**Background**

Owners of garden pools want the floor vacuumed without a hose, a mains cable or an hour with a pole. The buyer supplies pool accessories to large garden-store chains, which reopen prices every year. It needs a cordless robotic pool cleaner for flat floors, at the cheap end of its market. The maker has moulding and assembly halls, a tool room, and regular suppliers of pressed, cast, turned and extruded metal, rubber, textiles, converted sheet, electronics and standard hardware.

**Goals**

- Clean a flat floor of up to 20 m² in one run of 40 minutes, turning away from walls unaided.
- Draw at least 2,400 L/h, keep back particles from 0.2 mm, and hold 2 L of debris.
- Run only under water.
- Come out of the pool on a hand line. Full of water, it loads the line with 60 N. It should then drain within 30 seconds and keep its dirt.
- Open for emptying without tools.

**Constraints**

- Volume: 60,000 a year.
- Electrical rating: 7.4 V, 22 W.
- Mass: 3 kg at most, dry.
- The cleaner must fit a carton of 420 × 320 × 320 mm inside.
- Water: chlorinated, up to 2 m deep and 35 °C, in full summer sun.
- Charging: from the buyer's 9 V adaptor with a 5.5 × 2.1 mm barrel plug, within 8 hours.

## Design

## What 20 m² in 40 minutes asks

22 W for 0.67 h is 14.7 Wh. Two 18650 cells in series hold 7.4 V × 2.0 Ah = 14.8 Wh, so two cells are enough when new, without reserve.

A mouth 137 mm wide covers 20 m² once in 146 m, or 0.06 m/s. The path is random, so I want several passes: 0.2 m/s gives 3.3. The other load cases are 20 kPa of water pressure at 2 m and 60 N on the line.

## One motor has to clean, drive and steer

The pump must throw its water out somewhere. At an estimated 2,650 L/h (0.74 kg/s), an outlet of about 445 mm² gives 1.7 m/s and 1.2 N of thrust. With 0.045 m² of frontal area and a drag coefficient of 0.8, that pushes the cleaner at up to 0.26 m/s.

| Choice | Taken | Weighed against it | Why it loses |
|---|---|---|---|
| Drive | Pump jet, free wheels | Geared wheels | They need only 1.2 N × 0.26 m/s = 0.3 W, but a second motor, reducer and shaft seal |
| Turning | Head swung by its own jet, released by a paddle | Geared motor on the head | 33 N mm is easy, but it adds a wall sensor and another sealed drive |
| Dry housing's seal | Radial O-ring | Face O-ring | 20 kPa on Ø114.5 is about 200 N, which would change its squeeze |
| Weight in water | Steel bar | Thicker ABS | ABS gains only 0.05 g/cm³ in water; matching the bar takes nearly 10 L |

## A head that turns on 33 N mm

The outlet's centre is 84 mm out and 6 mm off centre, and the jet leaves at 15°. Its lever is 84 sin 15° + 6 cos 15° = 27.5 mm, and its torque about 33 N mm, always the same way round.

Friction decides the bearing. In the worst case the pump's 3 kPa pulls on the full neck opening: 3 kPa × 7,060 mm² = 21 N. On a sliding ring of 55 mm mean radius, with friction of 0.2, that costs 230 N mm and the head stays put. So the head hangs on a fixed Ø4 pin and bears on a pip of 1 mm radius, which costs about 4 N mm. Unloaded, it clears the ring by 0.8 mm in height and 0.45 mm sideways. Full suction may take an estimated 0.6 mm of that height, so free turning is to be tested.

In travel the water lays the paddle back by 55°. A finger on its hub swings down against a stop on the cover and holds the head. At a wall the flow ends and the polypropylene blade floats up. The finger's underside then passes 1.7 mm above the stop, and the head turns half round to the other one.

## Pump, motor and heat

A Ø36 impeller sits directly on a 540-size brushed motor. It needs an estimated 0.041 N m at 2,750 rpm; the motor is rated for 0.046 N m at 2,600 rpm. The motor's own bearings carry it, without a reducer.

Shaft power is 0.041 × 288 rad/s = 12 W, which leaves 10 W of heat. A die-cast cradle spreads it over 0.0076 m² of the deck's floor, 2 mm of ABS: 10 × 0.002 / (0.18 × 0.0076) = 15 K above the water. Slots in the deck let out the air below, so that water reaches this floor.

## Staying down and keeping the dirt

The dry housing nearly floats the cleaner. A steel bar of 190 × 25 × 15 mm weighs 0.56 kg, or 4.8 N under water; I estimate 5.4 N for the whole cleaner. The bar lies toward the front wheels, because a sideways jet tries to heel the hull.

A silicone flap shuts the mouth when the flow stops. Mesh of 180 µm forms the filter's roof and covers the drain. Suction holds the drain's flap shut, and the water's weight opens it in air.

The three wheels turn freely on moulded Ø9 axles. The tail wheel is set by hand to straight or 12° either way.

## Dry electronics, no slip ring

Motor, pack and board share one housing in the head, so no lead crosses the swivel. Three unlike plugs hang under the board. The socket's lead has a loop, long enough to plug in with the housing held above.

The heads of two screws sense water outside, and their nuts touch spring contacts on the board inside. A magnet on the switch lever works a reed contact through the closed wall. The charger gives 0.45 A and waits while the cells are outside 0 to 45 °C.

## What each piece is made of

At 60,000 a year, moulds pay for every plastic piece. Walls have about 1° of draft, and open bearings let wheels and latches snap in.

| Pieces | Material | Process and what it asks |
|---|---|---|
| Base, cover, shell, deck, pump casing, cap, latches, stops, filter frame, steering fork, flap bar, ballast lid, magnet arm | ABS | Injection moulding; walls mostly 2 to 3.5 mm; UV-stabilised outside |
| Wheels, slide ring, bottom plate, switch lever | Acetal | Injection moulding; parting lines off the ring's running faces |
| Spider | PP-GF30 | Moulded round the stainless pin |
| Impeller, paddle, paddle pin, handle, spool flange | PP | Injection moulding |
| Capsule, carrier | PC | Injection moulding; capsule clear for the lamps |
| Cradle | Aluminium A380 | Die casting; tapered holes |
| Drain flap, port plug | Silicone | Pressed and cured |
| Inlet flap; pack pad | Silicone; foam | Die-cut |
| Float | Foam | Moulded |
| Ballast | Mild steel S235 | Sawn flat bar, zinc plated |
| Board | FR4 | Machine-placed |

Motor, pack, seals, socket, mesh, magnet, cord and stainless screws are bought.

## Built from the deck outward

1. Press the shaft seal into the deck, and add cradle and motor. Press on the impeller while the shaft's other end can be backed, then clip it.
2. Add pad, pack, carrier and board. Close the capsule over its O-ring.
3. Add shell, casing, paddle, plug and cap.
4. Set the head on the cover's neck. Screw on the bottom plate and spider from below.
5. Lay the filter in the base and latch the cover down.

The user opens two latches to empty it. A new battery means taking off spider, bottom plate, shell, capsule, board and carrier, with 23 screws in all, which is workshop work.

## Check against the brief

| Target | Verdict |
|---|---|
| 20 m², turning unaided | To be tested; about four passes at 0.26 m/s |
| 40 minutes | To be tested with a new pack: 2.0 Ah / 3 A is 40 minutes with no reserve; missed as the pack ages, so before release it needs 2.6 Ah cells of the same size: 2.6 × 0.8 / 3 A is 41.6 minutes at 80% capacity, where cells usually count as worn, still to be shown by a run at 3 A with worn cells |
| 7.4 V, 22 W | Met at nominal voltage: 7.4 × 3 A |
| 2,400 L/h | To be tested with bars in the outlet; estimate 2,650 without them |
| 0.2 mm particles | To be tested at the filter's clamped flange; the mesh at filter and drain is 0.18 mm |
| 2 L debris | To be tested by filling; estimate 2.2 L |
| Only under water | To be tested with wet, drained electrodes |
| 60 N lift | To be tested with the deeper latch hooks; 15 N per cap screw, 30 N per latch if both pull evenly, up to 60 N if one takes it all |
| Drained in 30 s | To be tested with debris inside, which must stay there; estimate 20 s |
| No tools | Met: two latches |
| 3 kg | Met: 2.6 kg |
| Carton | Met: 367 × 289 × 265 mm; handle, spool and float, 101 × 88 × 79 mm, go above the cover in the 103 mm beside the head |
| Chlorinated water, 2 m, 35 °C, sun | To be tested, with the acetal and NBR pieces soaked in chlorinated water; about 50 °C under the motor |
| 8 h charge | To be tested; 2.0 / 0.45 = 4.4 h plus the taper, or 5.8 h with 2.6 Ah. The socket takes the 5.5 × 2.1 mm plug; use the buyer's adaptor, as 9 V is only 0.6 V above the full pack |
| 60,000 a year, low price | Processes suit the volume; not costed, which needs suppliers' prices and a target from the buyer |

The model doesn't yet have the 2.6 Ah cells, the deeper latch hooks, the thicker paddle blade or the bars in the outlet.

Weak spots, all still open; where a change is named, it must be made before release:

- The hull heels at an estimated 1.8 N of sideways jet, against 1.2 to 1.3 N. A pull in water has to confirm this, or the bar must grow.
- Motor torque has about 12% in hand over an estimated load. If the measured load exceeds the rated 0.046 N m, the pump's Ø18 throat must be narrowed, which costs flow.
- The blade's buoyancy is small, so dirt on its hub could stop it rising and leave the cleaner at the wall. The blade must be thicker than its 1.2 mm, by an amount to be found with sand in the hub.
- The latch hooks lap their catches by only 1.6 mm. One slipping on the line could drop the base on a foot, so they must reach deeper, by a lap to be found in wet pull tests with all 60 N on one latch.
- The outlet's two openings, each about 14 × 16 mm, admit a thin finger. Running only under water does not protect a bather. Both need bars that keep fingers from the impeller, and the flow has to be tested with them.

design.py (build123d, millimetres) builds the pieces and their assembly, and ends with product, the parts list, where each made piece names the folder of its shop programs. Its other words: bodies: what moves as one, the first standing still; joins: how the copies of a body hold; joints: a tree, each at 0 in the pose drawn; after: joints that move first; holds_by: the pair that keeps a setting, or hand, or load; flexible: thin and springy; stops: copies that meet at the end of a range; followers: pushed along until they touch; rolls: how it runs on the floor; cables: drawn only; order: each copy with the way it comes from, and how far; show: about six seconds of the product at work; along: threaded on before the wire is fixed; beside: lies by the product; in_place: wound, tied or threaded where it sits; limbs: a latch, tab or flap that bends as part of its piece; yearly: how many are made in a year; spec: the ratings, loads, sizes and flows of such a product; turn: leaves its place by turning; drives: what moves each axis. Part 1 of 3:

FILE: design.py
"""Cordless pool floor cleaner. A pump in a swivelling head cleans the floor and drives the robot by its jet."""

import functools
import math

from build123d import *


# Hull and head are drawn on the head's axis, with heights from the floor. The pair of wheels is at -y.
# A plan is a list of corners (x, y, radius), anticlockwise; a half plan runs from front to back at +x.
DRAFT, SHUT_OFF = 1, 3  # on walls, and where the halves of a mould shut on each other
END_PLAY = 0.15  # at each end of a moulded pivot
PILOT, CLEAR, BOSS, WASHER_T = 2.3, 3.2, 7, 0.8  # for 2.9 tapping screws
PC_PILOT = 2.6  # for the same screws in polycarbonate, which cracks round a tighter hole

# ---- Hull
WALL = 3.5
WALL_R, RIB_R = WALL / 2, WALL / 4  # in the inside corners of walls, and at the roots of ribs
SEAM = 58.5
HALF_WIDTH, FRONT, REAR = 133, -135, 157.5
HULL = [(59, FRONT, 10), (HALF_WIDTH, -62, 5), (HALF_WIDTH, 32, 5), (60, REAR, 18)]
RECESS_X, RECESS_Y, RECESS_LENGTH = 125, -16, 75

# ---- Cover
CROWN, DOME_R, ARCH_R = 117.5, 295, 1200
ARCH = [(0, CROWN), (45, 116.7), (85, 114.1), (110, 111.3), (123, 107.3), (130, 98), (132.2, 82), (HALF_WIDTH, SEAM), (133.6, 40)]
FRONT_LEAN, CHEEK_LEAN, BAND_LEAN, CREST_R = 24, 7, 2, 4
TAIL_FOOT = [(190, 16, 0), (150, 32, 25), (58, REAR + 0.6, 22)], 66  # where the tail's facets start; a ramp leads into them behind each shoulder
TAIL_TOP = [(130, 33, 0), (88, 50, 25), (48.5, 104, 14)], 104
RECESS = [(125.3, SEAM - 5, -0.4, 3), (123.8, 79, 1.4, 3.5), (113, 119, 7, 9)]  # (x, z, added length, corner radius)
NECK_R, NECK_BORE, NECK_TOP, NECK_FOOT = 60.5, 50, 119.5, 110.8
DECK_X, DECK_WIDTH, DECK_TIP, DECK_LEAN = -17.5, 55, 182.5, 4
DECK_TOP = [(80, 98.5), (122, 102.5), (190, 112.5)]  # (distance from the axis, height)
DECK_UNDER = {-1: [(0.3 - FRONT, 75), (160, 91), (190, 101)], 1: [(REAR + 0.3, 72), (171, 90), (190, 105)]}
DECK_BLEND, FIN_BLEND = {-1: 3, 1: 1.2}, 1.2
FIN_GAP, FIN_Z, FIN_ROOT, FIN_DRAFT = 38, 105, 3, 0.55
FIN = [(115, 100.5, 0), (123, 104, 8), (128, 157.5, 3), (174.5, 161.5, 30), (176, 109, 0)]
VENT_D, VENTS = 3, [(100.5, -65), (25, -61.5), (61, -25.5), (90, 28.5), (61, 25.5), (25, 61.5)]
DECK_VENT_Y = 129
STOP_X, STOP_SEAT, STOP_PLATE, STOP_HOLE, STOP_SOCKET = 100, 110.3, (10.4, 14), (7, 4.4), 7
SNAP_ROOM = 0.25  # past a stop's barbs
STOP_ARM = [(-3.5, 1), (4.5, 1), (13.5, 9), (13.5, 19.2), (7, 19.2), (7, 11.8)]
PIVOT_X, PIVOT_Z, PIVOT_D, LUGS = 128.5, 66.5, 3.4, (RECESS_Y - 23, RECESS_Y + 23)
LATCH_SWING, LATCH_ARM, LUG_THROAT = 85, 3.2, 3.1
COVER_RIBS = [(35, 92), (55, 92), (125, 92), (145, 92), (200, 108), (225, 124), (237, 124), (303, 124), (315, 124), (340, 108)]

# ---- Base
BAND_Z, BELLY_Z, BASE_LEAN, BOW_X, BILGE_R = 39, 12, 4, 86, 3
REVEAL = 0.4, 1.3  # the step under the seam, across and down
BELLY = [(-88, BAND_Z, 8), (-57, BELLY_Z, 6), (40, BELLY_Z, 6), (65, BAND_Z, 8)]  # (y, z, radius)
CHINE = [(98, 10, 0), (118, 28, 14), (136, 53, 0)]  # (x, z, radius)
HEEL, HEEL_Z = [(54, 100, 10), (54, REAR - 1.8, 10)], 17
WHEEL_D, WHEEL_WIDTH, AXLE_D, AXLE_LENGTH, AXLE_THROAT = 40, 14, 9, 39, 8.7
WHEEL_X, WHEEL_Y, TAIL_WHEEL_Y = 68, -117.5, 129
FORK_GAP, FORK_CHEEK, FORK_NOSE, FORK_SWEEP, FORK_FOOT, FORK_TOP, FORK_BLEND = 24, 3.8, -132.3, 8, 13, 40, 2.5
WELL_R, WELL_ROOF, WELL_WINDOW = 23, 45.5, 29
KINGPIN_D, KINGPIN_TOP, STEER, DETENT_R = 7, 54, 12, 17
MOUTH, MOUTH_Y, MOUTH_TOP = (136, 16), -13, 34
FLAP_SCREW_Y, FLAP_SCREW_PITCH, FLAP_T, FLAP_HOLE, BAR_T = 3.5, 56, 1.5, 5.5, 2.2
BAR_Z = MOUTH_TOP + 0.8 * FLAP_T  # the bar squeezes the flap by a fifth
FLAP = [(70.5, -27, 3), (70.5, 6, 3), (-70.5, 6, 3), (-70.5, -27, 3)]  # from its screws
BALLAST, BALLAST_Y, BALLAST_PLAY = (190, 25, 15), -42, 0.7  # toward the pair of wheels, so that a sideways jet can't heel the hull
POCKET_TOP, POCKET_WALL, LID_T, LID_LIP, WELD_RIDGE = 33, 2.4, 2.2, 1.5, 0.4
BAFFLE_Y, BAFFLE_END, BAFFLE_TOP, BAFFLE_GAP = (-69, 52), (106, 98), 58, 6
DRAIN_Y, DRAIN_SLOT, DRAIN_SLOTS, DRAIN_PITCH, DRAIN_LAP = 26, (6, 14), 12, 8.5, 3.5
DRAIN_LENGTH = (DRAIN_SLOTS - 1) * DRAIN_PITCH + DRAIN_SLOT[0] + 2 * DRAIN_LAP
STUD_D, STUD_Y, STUD_PITCH, STUDS = 3.6, 11.5, 28, 4  # the drain flap's
CATCH, CATCH_LENGTH = [(1.2, -11.8), (3.9, -10.95), (5, -10.05)], 36  # from the latch's pivot: its underside, its crest and the lead-in
PIP, PIP_R, PIP_Y, PIP_LENGTH = (2.95, -11.57), 0.6, 10, 3  # 0.3 behind the catch's crest
HOOK_TIP, HOOK_FOOT = 2.3, -14  # from the latch's pivot
REBATE = 1.7, 2

# ---- Head
HEAD_TURN = -12
PADDLE_LEAN, PADDLE_SWING = 55, 90  # from upright to its back stop, and from stop to stop
SKIN = 2.4
SKIN_R = SKIN / 2  # in the inside corners of walls
HEAD_R, CASING_Z, SPLIT_Z, PLATE_Z, SKIRT_Z = 72, 122, 133, 140.5, 143.5
BOWL = [(0, CASING_Z), (65, CASING_Z, 2), (HEAD_R - 3, SPLIT_Z - 4, 6), (HEAD_R - 1.8, SPLIT_Z), (0, SPLIT_Z)]
RING_R = 62.5
SKIRT, SKIRT_BLEND = [(HEAD_R, SKIRT_Z, 0), (71.4, 152.8, 2), (45, 168, 0)], 3
# Each row: height; nose radius and half width; three points of the flank; the crease; the corner of the back.
TOWER = [
    (140, 70.6, 44, 59, -28, 64, 0, 57, 31, 38, 59, 23, 84.5),
    (150, 70.4, 41, 57, -29, 62.5, 0, 55.5, 31, 37, 58, 22.8, 81),
    (157, 70.1, 31, 50, -30, 58, 0, 51.5, 29, 36, 55, 22.5, 77.5),
    (164, 69.6, 24, 44, -30, 53.5, 0, 48, 28, 35, 51, 22.2, 73.5),
    (175, 68.7, 20, 39.5, -29, 49.5, 1, 45, 26, 34, 46, 21.7, 68.5),
    (192, 66.6, 17.5, 35.5, -28, 45, 3, 41.5, 24, 33, 41, 21, 63),
    (208, 64.2, 15.7, 31.5, -27, 41, 5, 38.5, 22, 31.8, 37, 20.3, 57.5),
    (220, 62, 14.7, 28.5, -27, 38, 6, 36, 21, 30.8, 35, 20.3, 53.5),
    (232, 59.5, 13.5, 25.5, -27, 32.2, 6, 32.2, 21, 30, 33, 22, 49.5),
    (245, 57, 12, 23.5, -27, 30, 6, 30.7, 21, 29.8, 31.5, 24, 45.3),
    (260, 54, 10.5, 22.5, -27, 29, 6, 29.8, 21, 29, 30.5, 24, 42),
]
SHOULDER = [(-75, 212), (-59.5, 223), (-34, 236.5), (0, 247), (31, 253.3), (65, 256.5)]  # (y, z)
COLLAR, COLLAR_Z, COLLAR_TILT = [(21.2, -30, 1), (30, -8, 90), (35.4, 34.5, 8), (16, 49.5, 30)], 242, 9
CREST, CREST_Z, CREST_LEAN = [(8.2, -52, 4), (21.6, -16, 90), (26.2, 35.5, 4)], 259, 4
CREST_TOP = [(-60, 244.8), (-30, 251.5), (0, 255), (40, 257.2)]  # (y, z)
GROOVE, GROOVE_DEPTH = [(19.6, -33, 1), (28, -8, 90), (33, 33, 1.5)], 3.5
SPOUT, SPOUT_LEAN, SPOUT_STEP = [(40, 52, 0), (23, 84, 2)], 5, 0.3  # the casing's part leans in, and stands back by the step
SNOUT = [(18, -74.3, 8), (38, -56, 0)]
SKIRT_VENTS, DRAINS = [(59.2, -27.6), (59.2, 27.6)], [(12.2, -74, 0), (65, -30, 65), (12.2, 83, 0)]
SHELL_SCREW_R, SHELL_SCREW_Z = 64, 130.8
CAP = [(14.6, -31, 4), (21.2, -8, 70), (24.8, 34.6, 2.5), (0, 31.5, 60)]
CAP_HEIGHT, CAP_SCREWS, CAP_SEAT = 5.5, [(10, -19), (18.8, 29)], 2
CORD_D, CORD_Y, WINDOW_Y, JACK_Y = 3, 4, -9, -41
STRAP_STUD, STRAP_TUNNEL = (-22, 3.4, 3.5), 1  # the stud's y, diameter and length
STRAP = [(-37, 2.4), (-33.5, 2.6), (-32, 5), (-27.3, 5), (-25.8, 1.2), (-19, 1.2), (-19, 0), (-26.7, 0), (-28.2, 3.8), (-31.2, 3.8), (-32.7, 1.3), (-37, 1.1)]  # (y, height over the crest)
LEVER_Y, LEVER_Z, LEVER_R, LEVER_SET, LEVER_SWING = 33, 255, 13, 132, 84
ELECTRODE_X, ELECTRODE_Z, ELECTRODE_EYE, POCKET_Y = 12, 237.8, 6.2, 43.5
PANEL = [(58.3, 207), (61.6, 192), (66.3, 175), (70.8, 164), (74.6, 157), (86, 137)]  # (y, z) of the floor of the channel down the back
POCKET = [(1.2, 232.5, 2.5), (16, 232.5, 3), (20.8, 243, 5), (20.8, 251.8, 1), (1.2, 251.8, 1)]  # (x, z, radius)
LEVER_LUG, LEVER_PIP = (7.5, -85, 30), (11, 152)  # (radius, start, sweep) and (radius, angle)
ARM_Z, ARM_T, ARM_FLATS = -SKIN - 2 * END_PLAY, 4.3, 5.8
MAGNET, MAGNET_R, MAGNET_ANGLE, MAGNET_Z, MAGNET_CUP = (6, 5), 9.3, 138, -9, 6.6
STUB_D, STUB_COLLAR, STUB_ROOT, STUB_END, PIN_X, PIN_D = 10.2, 9.5, 75.5, 101, 95, 3.4
STUB_PLAY, DOWEL_X, DOWEL_D = 0.3, 87, 2.2
SLEEVE_END, PADDLE_END, BLADE_T, FINGER, FINGER_FLAT = 104, 111.5, 1.2, 12.5, -1.8
PIN_SEAT, PIN_HOLE, PIN_RING = 11, PIN_D + 0.4, [(0, -3.6), (0.15, -3), (0.15, -2.4), (0, -2.1)]  # the ring's (height, place under the head)
BLADE = [(PADDLE_END, 4, 0), (PADDLE_END + 2.5, 110.5, 48), (47, 110.5, 13), (49, 53, 6), (71, 48, 9), (76.5, 4, 0)]  # (radius, height over the hub)

# ---- The head's pivot
RING_GAP, RING_PLAY = 0.8, 0.45  # between the head and its neck, up or down and sideways
RING_ROOT_R = 1  # under the slide ring's flange; the neck's chamfer clears it
PLATE_TOP = NECK_FOOT - RING_GAP
HEAD_PIN, HEAD_PIN_Z, HEAD_PIN_PLAY, HUB_D, HUB_FOOT = (4, 22), 98, 0.15, 8.6, 105.5
SPIDER_R, SPIDER_Z, SPIDER_T, SPIDER_TOP = 62, 96.4, 2.2, 104.2
FLOOD_HOLE_R, FLOOD_HOLE_D, AIR_NOTCH = 38, 7, (5, 3)  # in the bottom plate; the notch's width and depth

# ---- Pump and dry capsule
IMPELLER_R, VANES, SHROUD_T, INLET_D, GUARD_Z = 18, 6, 1.8, 28, 116
THROAT_D = 18  # in the casing's floor; with the impeller's size it sets the flow and the motor's load
VANE = [(7.5, 0), (13.5, 24), (IMPELLER_R - 1.1, 33)]  # (radius, angle)
VOLUTE_R, JET_ANGLE, OUTLET = (22, 38), 15, (-21, 9)
BLUNT = 8  # from the outlet to the end of the volute's outer wall
AIR_SLOT_R, AIR_SLOT_WIDTH, AIR_SLOT_SWEEP, AIR_SLOTS = 64, 5, 12, (25, 155, 205, 335)  # in the deck, outside the capsule and under the skirt's vents
SHAFT_D, SHAFT_FLAT, MOTOR_D, MOTOR_LENGTH, MOTOR_Z, MOTOR_PITCH, MOTOR_TAB = 3.17, 2.7, 35.8, 50, 152, 25, 12
MOTOR_BOSS = 13, 4.5
SHAFT_END, SHAFT_SHOULDER, CLIP, SEAL_D, SEAL_H = 123.5, 137, (2.3, 6, 0.6), 10, 4  # the clip's groove, outside and thickness
IMPELLER_Z, BORE_LEAD = CASING_Z + SKIN + 0.8, 1.3
ORING_BORE, ORING_CORD, SPIGOT_D, GLAND, GLAND_Z = 110, 2.5, 110.5, (2, 3.3), 146  # the gland's depth and width
ORING_LEAD = 1.1, 3  # the chamfer in the capsule's mouth, across and along
GLAND_R, SPIGOT_R = 0.6, 0.9  # in the gland's corners, and at the spigot's root
FLANGE_Z, FLANGE_R, FLANGE_T, CAPSULE_TOP = GLAND_Z + GLAND[1], 59.8, 3, 243.5
CAPSULE = [  # (height, half plan)
    (FLANGE_Z, [(13.8, -51, 6), (32.4, -14, 25), (32.6, 22, 20), (25, 51, 10)]),
    (220, [(8.7, -49.9, 4.5), (21.2, -14, 25), (26, 22, 20), (23.5, 47, 9.5)]),
    (228, [(8.1, -49.7, 4.3), (19.9, -14, 25), (23.3, 22, 20), (20.2, 39.8, 4.3)]),
    (CAPSULE_TOP, [(7, -49.5, 4), (17.5, -14, 25), (21.5, 22, 20), (19.5, 38.8, 4)]),
]
ROOF_Z = CAPSULE_TOP - SKIN
CAPSULE_SCREW_R, CAPSULE_SCREW_START, KEY_D = 63.5, 2, 3
PLATE_SCREW_R = 34
SOCKET_DEPTH, SOCKET_PLAY = 0.8, 0.15  # where a boss stands in the next moulding and locates it
SLOT_TRAVEL = 0.6  # by which sockets and their holes are longer than wide, for mouldings that shrink unlike
CRADLE_R, CRADLE_T, CRADLE_SCREW_R, CRADLE_HOLLOW, FLOOR_Z = 52, 2.5, 47, 16.4, 142.5
CRADLE_Z, PAD_Z = MOTOR_Z - CRADLE_T, FLOOR_Z + CRADLE_T
CARRIER = [(6, -51.5, 4), (23, -17, 20), (46, 16, 3), (44.5, 27.5, 3), (23, 42.3, 0)]
CARRIER_T, CARRIER_WALL, POST, POST_Y, POST_TOP = 3, 1.8, (22, 13), -27.5, 221
CARRIER_SEAT, CARRIER_RECESS = 1.5, 6.2  # under and round its screws' heads, which lie below the capsule's flange
GUSSET, GUSSET_TURN = [(0, 1), (20.8, 1), (12.5, 26), (0, 26)], 65  # (distance from a cell's axis, height); turned from the nose toward the screws
PACK, PACK_Y, PAD = (37.4, 19, 67), 34, (5, 3.4)  # the pad, free and squeezed
PACK_TOP, LEAD_X = PAD_Z + PAD[1] + PACK[2], 10
PAD_PLAN = [(17.7, -8.5, 8), (17.7, 8.5, 8), (-17.7, 8.5, 8), (-17.7, -8.5, 8)]
JACK_D, JACK_FLATS, JACK_FLANGE, JACK_TOP, JACK_TABS, JACK_NUT = 8, 7.2, 11.6, 247.4, 230.5, (10.6, 2)
JACK_RING, JACK_GLAND = 1, (10.6, 0.75)  # the O-ring's cord; the gland's diameter and depth
ELECTRODE_SEAL, ELECTRODE_NUT = (3.05, 6.35, 1.2), (5.5, 2.4)  # bore, outside and thickness; across flats and thickness
ELECTRODE_Y, NUT_Y = 38.3, 35.7  # the faces that seal and nut bear on
CONTACT, CONTACT_Y = (4, 2, 2.4), NUT_Y - 1.3
BOARD = [(9.5, -31.5, 2), (14.7, -15, 2), (14.7, 36.3, 1)]
PLUGS = {"pack": ((0, 11.5), 3, 2.5, 9.8), "motor": ((0, 3.5), 2, 2.5, 9.8), "socket": ((0, -16), 2, 2, 8)}  # place, ways, pitch, height
BOARD_Z, BOARD_T, BOARD_SCREWS, REED_Y = 231, 1.6, [(0, POST_Y + 0.5), (0, 26)], 31.7

# ---- Filter
FILTER_FOOT = [HULL[0], (RECESS_X, -70, 10), (RECESS_X, 45.7, 10), HULL[3]]
FILTER_ROOF, FILTER_TOP, FILTER_WALL, SCREEN_T = [(54, -113, 10), (107, -60, 10), (107, 34, 10), (49, 122, 12)], 82, 3.2, 0.3
FILTER_RIB, SCREEN_Z = 11, FILTER_TOP - FILTER_WALL
FILTER_PLAY, GATE_ROOM = 0.25, 1  # between the flange and the base's rebate, and at its tail, where the gate leaves a stub

# ---- Retrieval kit
KIT_AT, KIT_TURN = (-197, 23.5), -21
KIT_SIDE, KIT_CORNER, KIT_BAR, KIT_HEIGHT, SPOKE = 34, 53.5, 14, 7, 6.5
SPOOL_Z, SPOOL_TOP, SPOOL_D, SPOOL_CORE, COIL_D = 20, 37, 46, 16, 34
BALL_D, BALL_BORE = 40, 11

ADD, CUT, KEEP = Mode.ADD, Mode.SUBTRACT, Mode.INTERSECT
ANY = -math.inf, math.inf


# ---- Sketches and features that many pieces share
def tan(degrees):
    return math.tan(math.radians(degrees))


def polar(radius, degrees, about=(0, 0)):
    return about[0] + radius * math.cos(math.radians(degrees)), about[1] + radius * math.sin(math.radians(degrees))


def both(half):
    """A whole plan, or a list of places, from its half at +x."""
    return [*half, *((-p[0], *p[1:]) for p in reversed(half) if p[0])]


def oblong(length, width, radius=0, at=(0, 0)):
    return [(at[0] + i * length / 2, at[1] + j * width / 2, radius) for i, j in ((1, -1), (1, 1), (-1, 1), (-1, -1))]


def inset(plan, by):
    """The plan with its sides moved inward; by is one distance, or one for the side that ends at each corner."""
    by = by if isinstance(by, list) else [by] * len(plan)
    out = []
    for k, (x, y, radius) in enumerate(plan):
        before, after, p, q = plan[k - 1], plan[(k + 1) % len(plan)], by[k], by[(k + 1) % len(plan)]
        a, b = Vector(before[1] - y, x - before[0]).normalized(), Vector(y - after[1], after[0] - x).normalized()
        turn = a.X * b.Y - a.Y * b.X
        shift = ((p * b.Y - q * a.Y) / turn, (q * a.X - p * b.X) / turn) if abs(turn) > 1e-6 else (p * a.X, p * a.Y)
        out.append((x + shift[0], y + shift[1], radius and max(radius - math.copysign(min(p, q, key=abs), turn * (p + q)), 0.6)))
    return out


def sketch(plan, plane=Plane.XY):
    """A face from corners (u, v) or (u, v, radius)."""
    points, runs = [Vector(p[0], p[1]) for p in plan], []
    for k, corner in enumerate(points):
        radius = plan[k][2] if len(plan[k]) > 2 else 0
        a, b = (points[k - 1] - corner).normalized(), (points[(k + 1) % len(points)] - corner).normalized()
        half = math.radians(a.get_angle(b)) / 2
        reach = radius / math.tan(half)
        runs.append([corner + a * reach, corner + (a + b).normalized() * (radius / math.sin(half) - radius), corner + b * reach] if radius else [corner])
    edges = []
    for run, following in zip(runs, runs[1:] + runs[:1]):
        if len(run) > 1:
            edges.append(Edge.make_three_point_arc(*run))
        edges.append(Edge.make_line(run[-1], following[0]))
    return plane * Face(Wire(edges))


def level(z):
    return Plane.XY.offset(z)


def drafted(plan, z0, z1, draft=DRAFT, mode=ADD):
    """The plan at z0, drawn to z1 and narrowing on the way."""
    by = [abs(z1 - z0) * tan(d) for d in draft] if isinstance(draft, list) else abs(z1 - z0) * tan(draft)
    return loft([sketch(plan, level(z0)), sketch(inset(plan, by), level(z1))], ruled=True, mode=mode)


def pegs(places, d, z0, z1, draft=DRAFT, mode=ADD):
    """Round bosses, pins or holes: d across at z0, narrowing toward z1."""
    with Locations(*[Location((p[0], p[1], z0), (0 if z1 > z0 else 180, 0, 0)) for p in places]):
        up = (Align.CENTER, Align.CENTER, Align.MIN)
        if draft:
            return Cone(d / 2, d / 2 - abs(z1 - z0) * tan(draft), abs(z1 - z0), align=up, mode=mode)
        return Cylinder(d / 2, abs(z1 - z0), align=up, mode=mode)


def turned(profile, mode=ADD, at=(0, 0)):
    """A profile of (radius, z) revolved about an upright axis."""
    return revolve(sketch(profile, Plane((*at, 0), (1, 0, 0), (0, -1, 0))), Axis((*at, 0), (0, 0, 1)), mode=mode)


def across(profile, x0, x1, mode=ADD):
    """A profile of (y, z) extruded from x0 to x1."""
    return extrude(sketch(profile, Plane.YZ.offset(x0)), x1 - x0, dir=(1, 0, 0), mode=mode)


def along(profile, y0, y1, mode=ADD):
    """A profile of (x, z) extruded from y0 to y1."""
    return extrude(sketch(profile, Plane.XZ.offset(-y0)), y1 - y0, dir=(0, 1, 0), mode=mode)


def ridge(line, drop=0):
    """A smooth curve through (y, z) points, lowered by drop."""
    return Edge.make_spline([Vector(0, y, z - drop) for y, z in line])


def height(line, y):
    return ridge(line).intersect(Plane.XZ.offset(-y)).vertex().Z


def over(line, drop=0, mode=CUT):
    """All that lies above a ridge, from side to side."""
    edge = ridge(line, drop)
    a, b, up = edge @ 0, edge @ 1, Vector(0, 0, 150)
    face = Face(Wire([edge, *Wire.make_polygon([b, b + up, a + up, a], close=False).edges()]))
    return extrude(Pos(-150, 0, 0) * face, 300, dir=(1, 0, 0), mode=mode)


def ribs(lines, thickness, z0, z1, mode=ADD):
    """Straight ribs between pairs of points: thickness at z0, thinner toward z1."""
    for a, b in lines:
        side = Vector(a[1] - b[1], b[0] - a[0]).normalized() * (thickness / 2)
        drafted([(p[0] + s * side.X, p[1] + s * side.Y, 0) for p, s in ((a, -1), (b, -1), (b, 1), (a, 1))], z0, z1, 0.6, mode)


def slab(profile, x0, x1, z, draft, mode=ADD):
    """A profile of (y, z) from x0 to x1 at the height z, thinning upward by the draft (downward if negative)."""
    sides = [Plane((x, 0, z), (0, 1, 0), (1, 0, s * tan(draft))) for x, s in ((min(x0, x1), -1), (max(x0, x1), 1))]
    return loft([sketch([(p[0], p[1] - z, *p[2:]) for p in profile], side) for side in sides], ruled=True, mode=mode)


def arc_slot(about, radius, start, sweep, width, z0, z1):
    """A curved slot or lug with round ends."""
    with BuildSketch(level(z0), mode=Mode.PRIVATE) as slot:
        SlotArc(Edge.make_three_point_arc(*(polar(radius, start + sweep * k / 2, about) for k in range(3))), width)
    extrude(slot.sketch, z1 - z0, dir=(0, 0, 1))


def ring(radius, count, start=0):
    return [polar(radius, start + 360 * k / count) for k in range(count)]


def row(pitch, count, y):
    return [((k - (count - 1) / 2) * pitch, y) for k in range(count)]


def flap_screws(y):
    return row(FLAP_SCREW_PITCH, 3, y)


def dowel(places, d, z, length):
    for at in places:
        turned([(0, z), (d / 2, z), (d / 2, z + length - 0.6), (d / 2 - 0.4, z + length), (0, z + length)], at=at)


def radial_slots(places, width, z0, z1, lead=0):
    """Cuts slots that point at the head's axis, with a lead-in at their mouth z0."""
    for at in places:
        mouth = Plane((*at, z0), (*at, 0), (0, 0, z1 - z0))
        with BuildSketch(mouth, mode=Mode.PRIVATE) as slot:
            SlotCenterToCenter(SLOT_TRAVEL, width)
        extrude(slot.sketch, abs(z1 - z0), mode=CUT)
        if lead:
            with BuildSketch(mouth.offset(-lead), mode=Mode.PRIVATE) as flare:
                SlotCenterToCenter(SLOT_TRAVEL, width + 4 * lead)
            extrude(flare.sketch, 2 * lead, taper=45, mode=CUT)


def boss_sockets(places, z0, z1):
    """Seats for the ends of screw bosses. Each holds its boss sideways only, so that together they centre the two pieces however these have shrunk."""
    radial_slots(places, BOSS + SOCKET_PLAY, z0, z1, 0.4)


def corners(part, x=ANY, y=ANY, z=ANY, way=-1):
    """The sharp inside edges (way 1: the outside ones) whose middles lie between these limits, at either side of x = 0."""
    sides = {}
    for face in part.faces():
        for edge in face.edges():
            middle = edge @ 0.5
            if all(low - 0.01 < v < high + 0.01 for v, (low, high) in zip((abs(middle.X), middle.Y, middle.Z), (x, y, z))):
                sides.setdefault(edge, []).append((face.normal_at(middle), edge % 0.5))
    return [edge for edge, (a, *b) in sides.items() if b and way * a[0].cross(b[0][0]).dot(a[1]) > 0.4]


def roots(part, z, reach=math.inf):
    """The inside edges where walls stand on the level z, within reach of the axis."""
    return corners(part, (0, reach), (-reach, reach), (z, z))


SHELL_SCREWS, PLATE_SCREWS = ring(SHELL_SCREW_R, 4, 45), ring(PLATE_SCREW_R, 4, 45)
CAPSULE_SCREWS, CRADLE_SCREWS, MOTOR_SCREWS = ring(CAPSULE_SCREW_R, 6, CAPSULE_SCREW_START), ring(CRADLE_SCREW_R, 3, 30), ring(MOTOR_PITCH / 2, 2)
SPIDER_SCREWS, CAPSULE_KEY = ring(SPIDER_R, 4, 45), polar(CAPSULE_SCREW_R, CAPSULE_SCREW_START + 90)
ELECTRODES, DRAIN_STUDS = (-ELECTRODE_X, ELECTRODE_X), row(STUD_PITCH, STUDS, STUD_Y)


# ---- Cover
def dome(t):
    """The cover's top and shoulders, t under the skin: the arch swung about a crosswise axis."""
    points = [Vector(x, 0, z) for x, z in both(ARCH[::-1])]
    arch = Edge.make_spline(points)
    curve = Edge.make_spline([p + arch.tangent_at(p).cross(Vector(0, 1, 0)) * t for p in points])
    axis = Axis((0, 0, CROWN - DOME_R), (1, 0, 0))
    a, b, down = curve @ 0, curve @ 1, Vector(0, 0, -70)
    section = Face(Wire([curve, *Wire.make_polygon([b, b + down, a + down, a], close=False).edges()]))
    return [section.rotate(axis, angle) for angle in range(-45, 46, 15)]


def crown(x, y):
    """The height of the cover's top, away from its shoulders."""
    return CROWN - x * x / (2 * ARCH_R) - y * y / (2 * DOME_R)


def recess(t, rows):
    """Cuts the hollows for the two latches, grown by t."""
    for side in (1, -1):
        loft([sketch(inset(oblong(60, RECESS_LENGTH + more, r, (side * (x + 30), RECESS_Y)), -t), level(z)) for x, z, more, r in rows], ruled=True, mode=CUT)


@functools.cache
def hood(t):
    """The cover's main body, t under the skin."""
    foot = SEAM - 4
    leans = [FRONT_LEAN, CHEEK_LEAN, 0, BAND_LEAN, BAND_LEAN, BAND_LEAN, 0, CHEEK_LEAN]
    walls = inset(both(HULL), [-6 if not a else t / math.cos(math.radians(a)) - (SEAM - foot) * tan(a) for a in leans])
    with BuildPart() as body:
        loft(dome(t))
        drafted(walls, foot, CROWN + 2, leans, KEEP)
        low, high = (inset(both(plan), [t * k for k in (0, 1, 1.4, 1.75, 1.4, 1)])[:3] for plan, _ in (TAIL_FOOT, TAIL_TOP))
        rise = TAIL_TOP[1] - TAIL_FOOT[1]
        ends = [(z, [tuple(p + (q - p) * (z - TAIL_FOOT[1]) / rise for p, q in zip(a, b)) for a, b in zip(low, high)]) for z in (foot - 1, CROWN + 1)]
        loft([sketch(both([(250, -150, 0), *plan]), level(z)) for z, plan in ends], ruled=True, mode=KEEP)
        skin = max(body.faces(), key=lambda f: f.area * (f.center().Z > SEAM + 10))
        crests = [e for e in skin.edges() if e.center().Z > foot + 1]
        if t == WALL:
            crests += [e for e in corners(body, y=(HULL[2][1], REAR), z=(SEAM, TAIL_TOP[1]), way=1) if e not in crests]
        fillet(crests, CREST_R - t / 2)
        recess(t, RECESS)
        if not t:
            fillet([e for e in body.edges(Select.NEW) if e.center().Z > foot + 1], 1.5)
    return body.part


def deck_plan(end, t, tip=DECK_TIP):
    """The tongue that carries a pair of fins, at the height of its tip; end is -1 in front and 1 behind."""
    round_end = 24 * (tip == DECK_TIP)
    plan = [(DECK_WIDTH / 2, 84, 0), (DECK_WIDTH / 2, tip, round_end), (-DECK_WIDTH / 2, tip, round_end), (-DECK_WIDTH / 2, 84, 0)]
    return inset([(end * (x - DECK_X), end * y, r) for x, y, r in plan], t)


@functools.cache
def tongue(end, t):
    """A fin deck, t under the skin, carried down past the seam."""
    with BuildPart() as body:
        drafted(deck_plan(end, t), DECK_TOP[-1][1], SEAM - 8, -DECK_LEAN)
        over(sorted((end * y, z) for y, z in DECK_TOP), t)
        if not t:
            fillet(max(body.faces(), key=lambda f: f.center().Z).edges(), 1.5)
    return body.part


def under_deck(end, mode, radius=40):
    """The free space under a deck's overhang."""
    line = DECK_UNDER[end]
    root = line[0][0] - (line[0][1] - SEAM + 10) * tan(0.6)
    across([(end * y, z, r) for y, z, r in ((root, SEAM - 10, 0), (*line[0], 0), (*line[1], radius), (*line[2], 0), (line[2][0], SEAM - 10, 0))], -70, 70, mode)


@functools.cache
def deck_rooms(end, t):
    """The hollow of a deck inside the cover's end wall, and the one outside it."""
    y, z = DECK_UNDER[end][0]
    out = []
    for way in (-1, 1):
        face = y - t * (way < 0)
        with BuildPart() as room:
            add(tongue(end, t))
            across([(end * (face - way * (z - SEAM + 10) * tan(0.6)), SEAM - 10), (end * (face + way * 45 * tan(0.6)), z + 45), (end * (y + way * 100), z + 45), (end * (y + way * 100), SEAM - 10)], -70, 70, KEEP)
            if t == WALL:
                fillet(corners(room, y=sorted((end * 90, end * DECK_TIP)), z=(SEAM, CROWN), way=1), WALL_R)
        out.append(room.part)
    return out


def neck(t, mode):
    edge = [(NECK_R - t, NECK_TOP - t, WALL_R)] if t else [(NECK_R, NECK_TOP - 0.5), (NECK_R - 0.5, NECK_TOP)]
    turned([(0, 95), (NECK_R + 0.6 - t, 95), *edge, (0, NECK_TOP - t)], mode)


@functools.cache
def cover_room(t):
    with BuildPart() as room:
        add(hood(t))
        neck(t, ADD)
        add([deck_rooms(end, t)[0] for end in (-1, 1)])
    return room.part


def make_cover():
    with BuildPart() as cover:
        add(hood(0))
        neck(0, ADD)
        fillet(cover.edges(Select.NEW), 1.5)
        for end in (-1, 1):
            with BuildPart() as deck:
                add(tongue(end, 0))
                for x in (-end * DECK_X - FIN_GAP / 2, -end * DECK_X + FIN_GAP / 2):
                    with BuildPart() as fin:
                        slab([(end * y, z, r) for y, z, r in FIN], x - FIN_ROOT / 2, x + FIN_ROOT / 2, FIN_Z, FIN_DRAFT)
                        fillet([e for e in fin.edges() if abs(e.center().X - x) > 0.3 and (e.center().Z > 112 or e.length < 30)], 0.8)
                    fillet(deck.edges(Select.NEW), FIN_BLEND)
                under_deck(end, CUT)
            fillet([e for e in cover.edges(Select.NEW) if e.center().Z > SEAM + 6], DECK_BLEND[end])
        split(bisect_by=level(SEAM), keep=Keep.TOP)
        add([deck_rooms(end, WALL)[1] for end in (-1, 1)], mode=CUT)
        add(cover_room(WALL), mode=CUT)

        with BuildPart():
            # Ribs under the top
            for a, reach in COVER_RIBS:
                top = [(r, crown(*polar(r, a)) - CROWN - WALL / 2) for r in (NECK_R - 1.5 + (reach - NECK_R) * k / 3 for k in range(4))]
                sides = [Plane((*polar(s * 1.1, a - 90), CROWN), (*polar(1, a), 0), (*polar(1, a - 90), -s * tan(0.7))) for s in (-1, 1)]
                loft([sketch([*top, (top[3][0] - 1, top[3][1] - 4), (top[0][0] + 0.2, top[0][1] - 9)], side) for side in sides], ruled=True)
            # The seat of the slide ring, and bosses for the spider
            pegs(SPIDER_SCREWS, BOSS, SPIDER_Z + SPIDER_T, crown(*SPIDER_SCREWS[0]) - 1.5, -0.6)
            turned([(NECK_BORE - 1, NECK_FOOT), (NECK_BORE + 2.2, NECK_FOOT), (NECK_BORE + 2.5, NECK_TOP - 1), (NECK_BORE - 1, NECK_TOP - 1)])
            for side in (1, -1):
                drafted(oblong(STOP_PLATE[0] + 4, STOP_PLATE[1] + 4, 2, (side * STOP_X, 0)), STOP_SEAT + 0.8, STOP_SEAT - 2)
                drafted(oblong(STOP_HOLE[0] + 4, STOP_HOLE[1] + 4, 2, (side * STOP_X, 0)), STOP_SEAT - 1, STOP_SEAT - STOP_SOCKET)
                for y in LUGS:
                    drafted(oblong(9.4, 3.2, 0, (side * (PIVOT_X - 1.1), y)), SEAM, PIVOT_Z + LATCH_ARM / 2, 0.6)
        fillet(roots(cover, NECK_TOP - WALL, NECK_R), WALL_R)

        with BuildPart(mode=CUT):
            turned([(0, NECK_FOOT - 1), (NECK_BORE, NECK_FOOT - 1), (NECK_BORE + 0.1, NECK_TOP - RING_ROOT_R), (NECK_BORE + RING_ROOT_R + 0.4, NECK_TOP + 0.3), (0, NECK_TOP + 0.3)])
            pegs(SPIDER_SCREWS, PILOT, SPIDER_Z + SPIDER_T, SPIDER_Z + 13, 0.5)
            for side in (1, -1):
                # Seat and hole for a stop
                drafted(oblong(STOP_PLATE[0] + 0.4, STOP_PLATE[1] + 0.4, 0.7, (side * STOP_X, 0)), STOP_SEAT, CROWN, -DRAFT)
                drafted(oblong(*STOP_HOLE, 0, (side * STOP_X, 0)), STOP_SEAT - STOP_SOCKET, STOP_SEAT + 1, -0.6)
                # Open bearings in the lugs, slit so that a latch's bar can snap in
                for y in LUGS:
                    with Locations((side * PIVOT_X, y, PIVOT_Z)):
                        Cylinder(PIVOT_D / 2 + 0.1, 4, rotation=(90, 0, 0))
                    drafted(oblong(LUG_THROAT, 4, 0, (side * PIVOT_X, y)), PIVOT_Z, PIVOT_Z + 2, 0)
                    drafted(oblong(1.6, 4, 0, (side * PIVOT_X, y)), PIVOT_Z, SEAM + 2.4)
            # Air vents
            pegs(both(VENTS) + [(-end * DECK_X, end * DECK_VENT_Y) for end in (-1, 1)], VENT_D, CROWN + 1, 98, 0)
    return cover.part


def make_stop():
    """Catches the paddle's finger. Its origin is the middle of its seat; +x points away from the head."""
    half, leg, barb, catch = STOP_HOLE[0] / 2 - 0.05, 1.3, 0.45, -STOP_SOCKET - SNAP_ROOM
    with BuildPart() as stop:
        x = STOP_PLATE[0] / 2
        extrude(sketch([(-x, 0), (x, 0), (x, 1.7), (-x, 2.7)], Plane.XZ), STOP_PLATE[1] / 2, both=True, taper=0.6)
        with BuildPart():
            extrude(sketch(STOP_ARM, Plane.XZ), 2.2, both=True, taper=1)
            across(both([(2.2, 0), (1.9, 9), (0.7, 19.5)]), -5, 15, KEEP)
        extrude(sketch([(-0.8, 1), (2, 1), (11, 9.5), (9.8, 10.8)], Plane.XZ), 2.9, both=True, taper=1)
        # Two snap legs
        for s in (1, -1):
            hook = [(half - leg, 0.5), (half, 0.5), (half, catch), (half + barb, catch), (half + barb, catch - 0.55), (half - 0.4, catch - 2.45), (half - leg, catch - 2.45)]
            extrude(sketch([(s * x, z) for x, z in hook], Plane.XZ), STOP_HOLE[1] / 2 - 0.05, both=True)
    return stop.part


def hook_ends():
    """Trims a latch's hook to its length, which grows toward its root."""
    half = CATCH_LENGTH / 2 - 0.2
    across(both([(half - tan(SHUT_OFF), HOOK_FOOT - 1), (half + (1 - HOOK_FOOT) * tan(SHUT_OFF), 1)]), 0, 9, KEEP)


def make_latch():
    """Its origin is on its pivot, +x outward. Two pips on its hook ride up the lead-in of the base's catch, and click in behind its crest."""
    half, slot, arm = RECESS_LENGTH / 2 - 1, LUGS[1] - RECESS_Y + 2, LATCH_ARM / 2
    (x0, z0), (x1, z1), (nose, _) = CATCH
    tip, root = ((x, z0 - 0.05 + (z1 - z0) * (x - x0) / (x1 - x0)) for x in (HOOK_TIP, nose + 0.35))
    with BuildPart() as latch:
        along([(-2, -arm), (7.4, -arm), (11.3, -8.5), (11.5, -15), (15.6, -15), (15.3, -6.5, 12), (9.3, 4.3, 1.2), (6.6, 4.3, 1), (6.4, arm), (-1.9, arm, 1)], -half, half)
        across(both([(half - 0.1, -15.2, 6), (half - 0.5, 4.5, 4)]), -3, 17, KEEP)
        # The dished face
        with BuildPart(mode=CUT):
            along([(10.3, 2.9), (10.5, 0.2), (14.3, -6.8, 11), (14.55, -12.8), (18, -13.2), (18, 2.9)], -half, half)
            across(both([(half - 2.9, -13, 4), (half - 2.4, 4, 0)]), 0, 19, KEEP)
        # Grip ribs
        for x in (12.15, 13.55, 14.95):
            along([(x - 0.55, -14.8), (x - 0.3, -15.8), (x + 0.3, -15.8), (x + 0.55, -14.8)], 7 - half, half - 7)
        # Window, pivot bar and hook
        drafted(oblong(10, 2 * slot, 0, (0.7, 0)), -2, 2, -DRAFT, CUT)
        Cylinder(PIVOT_D / 2, 2 * slot + 2, rotation=(90, 0, 0))
        with BuildPart():
            along([(5.7, 0), root, tip, (tip[0], tip[1] - 1), (3.6, HOOK_FOOT), (7, HOOK_FOOT), (7.3, 0)], -half, half)
            hook_ends()
        with Locations(*[(PIP[0], y, PIP[1]) for y in (-PIP_Y, PIP_Y)]):
            Cylinder(PIP_R, PIP_LENGTH, rotation=(90, 0, 0))
    return latch.part


# ---- Base
def rim():
    """The outline of the seam, with the latches' recesses."""
    a, b = RECESS_Y - RECESS_LENGTH / 2, RECESS_Y + RECESS_LENGTH / 2
    return both([*HULL[:2], (HALF_WIDTH, a, 0), (RECESS_X, a, 3), (RECESS_X, b, 3), (HALF_WIDTH, b, 0), *HULL[2:]])


def diagonal(x):
    """Where the hull's front diagonal passes x."""
    return FRONT + (x - HULL[0][0]) * (HULL[1][1] - FRONT) / (HALF_WIDTH - HULL[0][0])


def wheel_arch(x, t):
    half, top = FORK_GAP / 2 + t, WHEEL_D + 2.5 + t
    slab([(WHEEL_Y - 22, 5), (WHEEL_Y + 24 + t, 5), (WHEEL_Y + 21 + t, top - 8), (WHEEL_Y + 8, top, 15), (WHEEL_Y - 6, top, 10), (WHEEL_Y - 13, top - 5.5), (WHEEL_Y - 22, top - 5.5)], x - half, x + half, FORK_TOP, 0.6, CUT)


def wheel_well(t):
    turned([(0, 10), (WELL_R + t + 0.6, 10), (WELL_R + t, WELL_ROOF + t, WALL_R + t), (0, WELL_ROOF + t)], CUT, (0, TAIL_WHEEL_Y))
    drafted(oblong(WELL_WINDOW + 2 * t + 1, 40, 0, (0, TAIL_WHEEL_Y + 25)), 10, WELL_ROOF - 1 + t, mode=CUT)

@functools.cache
def tub(t):
    """The base's body, t under the skin: a band all round, a belly with the mouth, and a heel for the tail wheel."""
    top = SEAM + bool(t)
    with BuildPart() as body:
        drafted(inset(both([(BOW_X - 5, diagonal(BOW_X - 5), 0), *HULL[1:]]), [0, *[t + 0.1] * 7]), top, BELLY_Z - 2, [0, *[BASE_LEAN] * 7])
        across(inset([(-150, BAND_Z, 0), *BELLY, (175, BAND_Z, 0), (175, 70, 0), (-150, 70, 0)], t), -140, 140, KEEP)
        along(inset(both([*CHINE, (CHINE[-1][0] + 5, 70, 0)]), t), -150, 175, KEEP)
        if t in (0, WALL):
            fillet([e for e in body.edges() if e.center().Z < SEAM - 3 and e.center().Y > diagonal(BOW_X - 6)], WALL_R if t else BILGE_R)
        with BuildPart() as bow:
            drafted(inset(both([HULL[0], (BOW_X, diagonal(BOW_X), 0), (BOW_X, -100, 0)]), [t, t, t, 0, t, t]), top, BAND_Z + t, -0.6)
            if t == WALL:
                fillet(corners(bow, y=(FRONT, WHEEL_Y + 5), z=(BAND_Z, BAND_Z + t), way=1), WALL_R)
        recess(t, [(RECESS_X + 0.1, SEAM + 2, -0.15, 3), (RECESS_X - 2, CHINE[1][1] - 3, 2.2, 3)])
        with BuildPart() as heel:
            drafted(inset(both(HEEL), t), BAND_Z + 2 + t, HEEL_Z + t, [25, 7, 14, 7])
            fillet(heel.edges().group_by(Axis.Z)[0], max(4 - t * 0.9, WALL_R))
        if not t:
            fillet(corners(body, y=(HEEL[0][1], REAR), z=(BAND_Z, BAND_Z)), WALL_R)
        else:
            wheel_well(t)
            for x in (-WHEEL_X, WHEEL_X):
                wheel_arch(x, t)
    return body.part


def axle_slot(y, x0, x1, mode=CUT):
    """A bearing for a wheel's stub, which snaps in from below through a throat."""
    with BuildPart() as slot:
        with Locations(((x0 + x1) / 2, y, WHEEL_D / 2)):
            Cylinder(AXLE_D / 2 + 0.15, abs(x1 - x0), rotation=(0, 90, 0))
        across([(y + u, z) for u, z in both([(AXLE_D / 2 + 2, 8), (AXLE_THROAT / 2, WHEEL_D / 2 - 3), (AXLE_THROAT / 2, WHEEL_D / 2)])], min(x0, x1), max(x0, x1))
    add(slot.part, mode=mode)


def pocket_plan(grow, y=0):
    """The room for the ballast, with play for the bar's rolling tolerance."""
    return oblong(*(side + 2 * (BALLAST_PLAY + grow) for side in BALLAST[:2]), max(grow, 0), (0, y))


def make_base():
    outer, root = FORK_GAP / 2 + FORK_CHEEK, BELLY[1][0] + 2
    with BuildPart() as base:
        add(tub(0))
        for side in (1, -1):
            x = side * WHEEL_X
            with BuildPart() as fork:
                # Its nose is swept back toward the outside.
                plans = [[(x + u, y + side * u * tan(FORK_SWEEP) * (y < root), 0) for u, y in ((half, nose), (half, root), (-half, root), (-half, nose))]
                         for half, nose in ((outer - 0.3, FORK_NOSE + 2), (outer, FORK_NOSE), (outer - 2.5, FORK_NOSE + 6))]
                loft([sketch(plan, level(z)) for plan, z in zip(plans, (FORK_FOOT, FORK_TOP, FORK_TOP + 5.8))], ruled=True)
                fillet(fork.edges().group_by(Axis.Z)[0].sort_by(Axis.Y)[0], 8)
                fillet([e for e in fork.edges() if e.center().Y < root - 1], 3)
                # The gap between its cheeks runs into the belly with a radius.
                with BuildPart(mode=CUT) as gap:
                    roof = [(y, z + 0.05, r) for y, z, r in ((root + 3, BELLY_Z, 0), BELLY[1], BELLY[0], (WHEEL_Y, BAND_Z, 0))]
                    slab([(WHEEL_Y, 5), (root + 3, 5), *roof], x - FORK_GAP / 2, x + FORK_GAP / 2, FORK_TOP, 0.6)
                    fillet(corners(gap, y=(WHEEL_Y + 1, root + 2), z=(BELLY_Z, FORK_TOP), way=1), WALL_R)
            # The blend from its inner cheek into the bow
            inner = WHEEL_X - outer + 0.1
            with BuildPart():
                along(oblong(FORK_BLEND + 1, FORK_BLEND + 1, 0, (side * (inner - FORK_BLEND / 2 + 0.5), BAND_Z - FORK_BLEND / 2 + 0.5)), FORK_NOSE + 1, root)
                with Locations((side * (inner - FORK_BLEND), 0, BAND_Z - FORK_BLEND + 0.05)):
                    Cylinder(FORK_BLEND, -2 * FRONT, rotation=(90, 0, 0), mode=CUT)
            wheel_arch(x, 0)
            axle_slot(WHEEL_Y, x - outer - 1, x + outer + 1)
        wheel_well(0)
        add(tub(WALL), mode=CUT)
        with BuildPart(mode=CUT):
            drafted(inset(rim(), -2), SEAM - REVEAL[1], SEAM + 1, 0)
            drafted(inset(rim(), REVEAL[0]), SEAM - REVEAL[1], SEAM + 1, mode=CUT)

        # Everything from here on lies inside or underneath
        floor = BELLY_Z + WALL - 1
        with BuildPart():
            # The catches for the latches
            for side in (1, -1):
                catch = [(RECESS_X - 1.3, SEAM - 3.8), *((PIVOT_X + x, PIVOT_Z + z) for x, z in CATCH), (PIVOT_X + CATCH[-1][0], SEAM), (RECESS_X - 1.3, SEAM)]
                along([(side * x, z) for x, z in catch], RECESS_Y - CATCH_LENGTH / 2 + 1, RECESS_Y + CATCH_LENGTH / 2 - 1)
            # The mouth's duct, the rib under the flap's bar, and the pocket for the ballast
            drafted(oblong(MOUTH[0] + 6, MOUTH[1] + 6, 5, (0, MOUTH_Y)), floor, MOUTH_TOP)
            ribs([((-MOUTH[0] / 2, FLAP_SCREW_Y), (MOUTH[0] / 2, FLAP_SCREW_Y))], 2.2, floor, MOUTH_TOP)
            drafted(pocket_plan(POCKET_WALL, BALLAST_Y), floor, POCKET_TOP, 0.6)
            # Ribs on the floor, and two baffles that keep the debris from washing back to the mouth; a gap in each lets the water run to the drain
            ribs([((x, 70), (x, 101)) for x in (-75, -45, -15, 15, 45, 75)] + [((x, -128), (x, -93)) for x in (-40, -14, 14, 40)], 2.2, BAND_Z + WALL - 1, BAND_Z + 13)
            with BuildPart():
                ribs([((s * 88, y), (s * 118, y)) for s in (1, -1) for y in (-8, 13, 34)], 2.3, floor, BAND_Z)
                for y, end in zip(BAFFLE_Y, BAFFLE_END):
                    for s in (1, -1):
                        drafted(oblong(end - BAFFLE_GAP / 2, 2.6, 1.1, (s * (end + BAFFLE_GAP / 2) / 2, y)), floor, BAFFLE_TOP, 0.6)
                add(tub(WALL - 1), mode=KEEP)
            pegs([(0, TAIL_WHEEL_Y)], KINGPIN_D + 5, WELL_ROOF + 1, KINGPIN_TOP - END_PLAY)
        # Radii at the roots of pocket, duct, baffles and ribs
        belly, band = BELLY_Z + WALL, BAND_Z + WALL
        fillet(corners(base, (0, MOUTH[0] / 2), (BELLY[1][0] - 2, STUD_Y), (belly, belly + 2)), RIB_R)
        for y in BAFFLE_Y:
            fillet(corners(base, (0, BAFFLE_GAP), (y - 2, y + 2), (belly, BAND_Z)), RIB_R)
        for x, y in (((0, 45), (FRONT, BELLY[0][0])), ((10, 80), (BELLY[3][0], HEEL[0][1] + 1.5))):
            fillet(corners(base, x, y, (band, band)), RIB_R)
        fillet(corners(base, (BOW_X, RECESS_X - 6), (MOUTH_Y, BELLY[2][0]), (belly, BAND_Z)), RIB_R)
        with BuildPart(mode=CUT) as pocket:
            drafted(pocket_plan(0, BALLAST_Y), belly, POCKET_TOP + 1, -0.6)
            fillet(corners(pocket, z=(belly, POCKET_TOP), way=1), RIB_R)
        # Bosses with collars, on which the flap's bar is screwed down
        with BuildPart():
            pegs(flap_screws(FLAP_SCREW_Y), BOSS + 1, floor, MOUTH_TOP)
            pegs(flap_screws(FLAP_SCREW_Y), FLAP_HOLE - 0.3, MOUTH_TOP, BAR_Z)
        with BuildPart(mode=CUT):
            drafted(inset(rim(), REBATE[0]), SEAM - REBATE[1], SEAM + 1, 0)
            drafted(oblong(MOUTH[0] + 1.4, MOUTH[1] + 1.4, 3, (0, MOUTH_Y)), BELLY_Z, MOUTH_TOP + 1)
            loft([sketch(oblong(MOUTH[0] + 1 + k, MOUTH[1] + 1 + k, 3 + k / 2, (0, MOUTH_Y)), level(BELLY_Z + 2 - k / 2)) for k in (0, 4.4)], ruled=True)
            pegs(flap_screws(FLAP_SCREW_Y), PILOT, BAR_Z, BAR_Z - 8.2, 0.5)
            pegs(flap_screws(FLAP_SCREW_Y), BOSS - 2.6, BELLY_Z, BAR_Z - 10.5)
            # The drain's grille, and holes for the studs of its flap
            for at in row(DRAIN_PITCH, DRAIN_SLOTS, DRAIN_Y):
                drafted(oblong(*DRAIN_SLOT, 1, at), BELLY_Z + WALL, BELLY_Z)
            pegs(DRAIN_STUDS, STUD_D, BELLY_Z + WALL, BELLY_Z, 0)
            # Notches for the latches' pips, level with the catch's crest
            notch = [(CATCH[0][0], CATCH[0][1] - 0.2), (PIP[0] - 1, CATCH[1][1]), CATCH[1], (CATCH[1][0], CATCH[0][1] - 0.2)]
            for side in (1, -1):
                for y in (RECESS_Y - PIP_Y, RECESS_Y + PIP_Y):
                    along([(side * (PIVOT_X + x), PIVOT_Z + z) for x, z in notch], y - PIP_LENGTH / 2 - 0.8, y + PIP_LENGTH / 2 + 0.8)
            pegs([(0, TAIL_WHEEL_Y)], KINGPIN_D + 0.4, WELL_ROOF - 1, KINGPIN_TOP, 0.5)
            # Three steering positions
            pegs([polar(DETENT_R, a - 90, (0, TAIL_WHEEL_Y)) for a in (-STEER, 0, STEER)], 2.7, WELL_ROOF, WELL_ROOF + 0.7, 45)
            arc_slot((0, TAIL_WHEEL_Y), DETENT_R, 90 - STEER, 2 * STEER, 3.3, WELL_ROOF, WELL_ROOF + 1.7)
    return base.part


def make_wheel():
    """One moulding with its stub axles; its axis is z."""
    r, half, stub = WHEEL_D / 2, WHEEL_WIDTH / 2, AXLE_D / 2
    shoulder, end = FORK_GAP / 2 - 0.3, AXLE_LENGTH / 2
    hub = [(stub - 0.5, end), (stub, end - 0.5), (stub, shoulder), (5.9, shoulder), (6.1, 1.2)]
    with BuildPart() as wheel:
        turned([(0, -half), (r, -half, half - 0.5), (r, half, half - 0.5), (0, half)])
        for way in (1, -1):
            pegs([(0, 0)], WHEEL_D - 8.4, way * half, way * 1.2, 2, CUT)
            ribs([(polar(5.5, a), polar(r - 3.6, a)) for a in (30, 150, 270)], 1.8, 0, way * (half - 1.2))
        turned([(0, -end), *((x, -z) for x, z in hub), *hub[::-1], (0, end)])
        pegs([(0, 0)], 5.4, end, 2.5 - end, 0.6, CUT)
    return wheel.part


def make_steering_fork():
    # Carries the tail wheel, and clicks into three positions
    gap, outer, top, under = FORK_GAP / 2, FORK_GAP / 2 + 3.4, WELL_ROOF - END_PLAY, WELL_ROOF - 3
    with BuildPart() as fork:
        pegs([(0, 0)], 2 * WELL_R - 5, top, under)
        pegs([(0, 0)], KINGPIN_D, top, KINGPIN_TOP, 0.5)
        for s in (1, -1):
            slab(both([(8.5, FORK_FOOT, 2), (12, under + 1)]), s * gap, s * outer, under, -0.6)
        axle_slot(0, -outer - 1, outer + 1)
        pegs([(0, 0)], PILOT, KINGPIN_TOP, KINGPIN_TOP - 9.6, 0.5, CUT)
        # The detent's spring tongue with its pip, and the peg that limits the turn
        for x in (-3.2, 3.2):
            drafted(oblong(1.4, 16, 0, (x, -13)), under, top, 0, CUT)
        drafted(oblong(6, 16, 0, (0, -13.5)), under, top - 1.7, 0, CUT)
        drafted(oblong(6, 17, 0, (0, -13.5)), top, top - 0.2, 0, CUT)
        pegs([(0, -DETENT_R)], 3.2, top - 0.2, WELL_ROOF + 0.55, 45)
        pegs([(0, DETENT_R)], 3, top, WELL_ROOF + 1.4, 0)
    return fork.part


def make_inlet_flap():
    # Lifts with the flow and falls shut without it
    with BuildPart() as flap:
        extrude(sketch(FLAP), FLAP_T)
        pegs(flap_screws(0), FLAP_HOLE, 0, FLAP_T, 0, CUT)
    return flap.part


def make_flap_bar():
    with BuildPart() as bar:
        drafted(oblong(MOUTH[0] + 2, 9, 2), 0, BAR_T)
        ribs([((-MOUTH[0] / 2, 3.6), (MOUTH[0] / 2, 3.6))], 1.3, BAR_T - 1, BAR_T + 2.8)
        pegs(flap_screws(0), CLEAR, 0, BAR_T, 0, CUT)
    return bar.part


def make_drain_flap():
    # Lies under the grille. Suction holds it shut, and the water's weight opens it as the robot is lifted out
    r, first, last = STUD_D / 2, STUD_Y - 4, DRAIN_Y + DRAIN_SLOT[1] / 2 + DRAIN_LAP
    with BuildPart() as flap:
        drafted(oblong(DRAIN_LENGTH, last - first, 3, (0, (first + last) / 2)), 0, -FLAP_T, 0)
        for at in DRAIN_STUDS:
            turned([(0, 0), (r, 0), (r, WALL), (r + 0.6, WALL), (r + 0.6, WALL + 0.6), (r - 0.7, WALL + 3), (0, WALL + 3)], at=at)
    return flap.part


def make_drain_screen():
    # The filter's mesh, bonded over the grille so that the dirt stays in
    with BuildPart() as screen:
        extrude(sketch(oblong(DRAIN_LENGTH, DRAIN_SLOT[1] + 2 * DRAIN_LAP, 1)), SCREEN_T)
    return screen.part


def make_ballast():
    # Flat bar that holds the robot on the floor against the air in its capsule
    with BuildPart() as bar:
        Box(*BALLAST, align=(Align.CENTER, Align.CENTER, Align.MIN))
    return bar.part


def make_ballast_lid():
    # Welded by ultrasound; its origin is on the pocket's rim. It is drawn standing on its ridge, which melts away as its pips melt down onto the bar
    bar, middle = BELLY_Z + WALL + BALLAST[2] - POCKET_TOP, POCKET_WALL / 2
    with BuildPart() as lid:
        drafted(pocket_plan(POCKET_WALL - 0.2), WELD_RIDGE, WELD_RIDGE + LID_T)
        with BuildPart():
            drafted(pocket_plan(middle + 0.5), WELD_RIDGE, 0, 45)
            drafted(pocket_plan(middle - 0.5), WELD_RIDGE, 0, -45, CUT)
        with BuildPart():
            drafted(pocket_plan(0.1), WELD_RIDGE, WELD_RIDGE - LID_LIP, 3)
            drafted(pocket_plan(-1.3), WELD_RIDGE, WELD_RIDGE - LID_LIP, -DRAFT, CUT)
        pegs([*row(75, 3, -7), *row(75, 3, 7)], 2.6, WELD_RIDGE, bar, 16)
    return lid.part


def filter_roof(t, mode):
    foot, roof = inset(both(FILTER_FOOT), WALL + 0.6 + 1.2 * t), inset(both(FILTER_ROOF), 0.5 * t)
    loft([sketch(foot, level(SEAM - REBATE[1] - bool(t))), sketch(inset(foot, 0.1), level(SEAM + 1)), sketch(roof, level(FILTER_TOP - t))], ruled=True, mode=mode)


def make_screen():
    with BuildPart() as screen:
        extrude(sketch(inset(both(FILTER_ROOF), 3), level(SCREEN_Z)), SCREEN_T)
    return screen.part


def make_filter_frame():
    # Its flange is clamped in the seam; the screen is moulded into its roof
    with BuildPart() as frame:
        drafted(inset(rim(), REBATE[0] + FILTER_PLAY), SEAM - REBATE[1], SEAM, 0)
        drafted(oblong(2 * HALF_WIDTH, 4, 0, (0, REAR - REBATE[0] - GATE_ROOM + 2)), SEAM - REBATE[1], SEAM, 0, CUT)
        filter_roof(0, ADD)
        filter_roof(FILTER_WALL, CUT)
        with BuildPart(mode=CUT):
            drafted(inset(both(FILTER_ROOF), 7), SCREEN_Z - 1, FILTER_TOP + 1, 0)
            for x in (-54, 0, 54):
                drafted(oblong(4, 300, 0, (x, 0)), SCREEN_Z - 1, FILTER_TOP + 1, 0, CUT)
            for y in (-60, -12, 36, 82):
                drafted(oblong(300, 4, 0, (0, y)), SCREEN_Z - 1, FILTER_TOP + 1, 0, CUT)
        ribs([((-100, y), (100, y)) for y in (-60, -12, 36)] + [((x, -85), (x, 85)) for x in (-54, 0, 54)], 2.2, FILTER_TOP - 1, FILTER_TOP + FILTER_RIB)
        add(make_screen(), mode=CUT)
    return frame.part


# ---- Head
def tower_sections(t):
    plans = []
    for z, r, nose, *rest in TOWER:
        plans.append(both([(0, -r, 0), (nose, -math.sqrt(r * r - nose * nose), 0), *((x, y, 0) for x, y in zip(rest[::2], rest[1::2]))]))
    for k, plan in enumerate(plans):
        below, above = max(k - 1, 0), min(k + 1, len(plans) - 1)
        by = []
        for i in range(len(plan)):
            normal = Vector(plan[i - 1][1] - plan[i][1], plan[i][0] - plan[i - 1][0]).normalized()
            shift = sum(normal.dot(Vector(plans[above][j]) - Vector(plans[below][j])) for j in (i - 1, i)) / 2
            by.append(t * math.hypot(1, shift / (TOWER[above][0] - TOWER[below][0])))
        p = [Vector(x, y, TOWER[k][0]) for x, y, _ in inset(plan, [(a + b + 2 * c) / 4 for a, b, c in zip(by[-1:] + by[:-1], by[1:] + by[:1], by)])]
        face = Face(Wire([Edge.make_three_point_arc(p[-1], p[0], p[1]), Edge.make_spline(p[1:6]), *(Edge.make_line(p[i], p[i + 1]) for i in (5, 6, 7)), Edge.make_spline(p[8:])]))
        yield face.fillet_2d(3 - t / 2, [v for v in face.vertices() if min((Vector(v) - p[i]).length for i in (1, 6, 7, 12)) < 0.01])


@functools.cache
def tower(t):
    with BuildPart() as body:
        loft(list(tower_sections(t)))
    return body.part


def spout(t, z0, z1, draft=DRAFT, mode=ADD):
    """The block at the back that holds the outlet."""
    drafted(inset(both(SPOUT), t), z0, z1, draft, mode)


def spout_plan(half, t):
    return [(x, y, r and SPOUT[1][2] + SPOUT_STEP) for x, y, r in inset(both(half), t)]
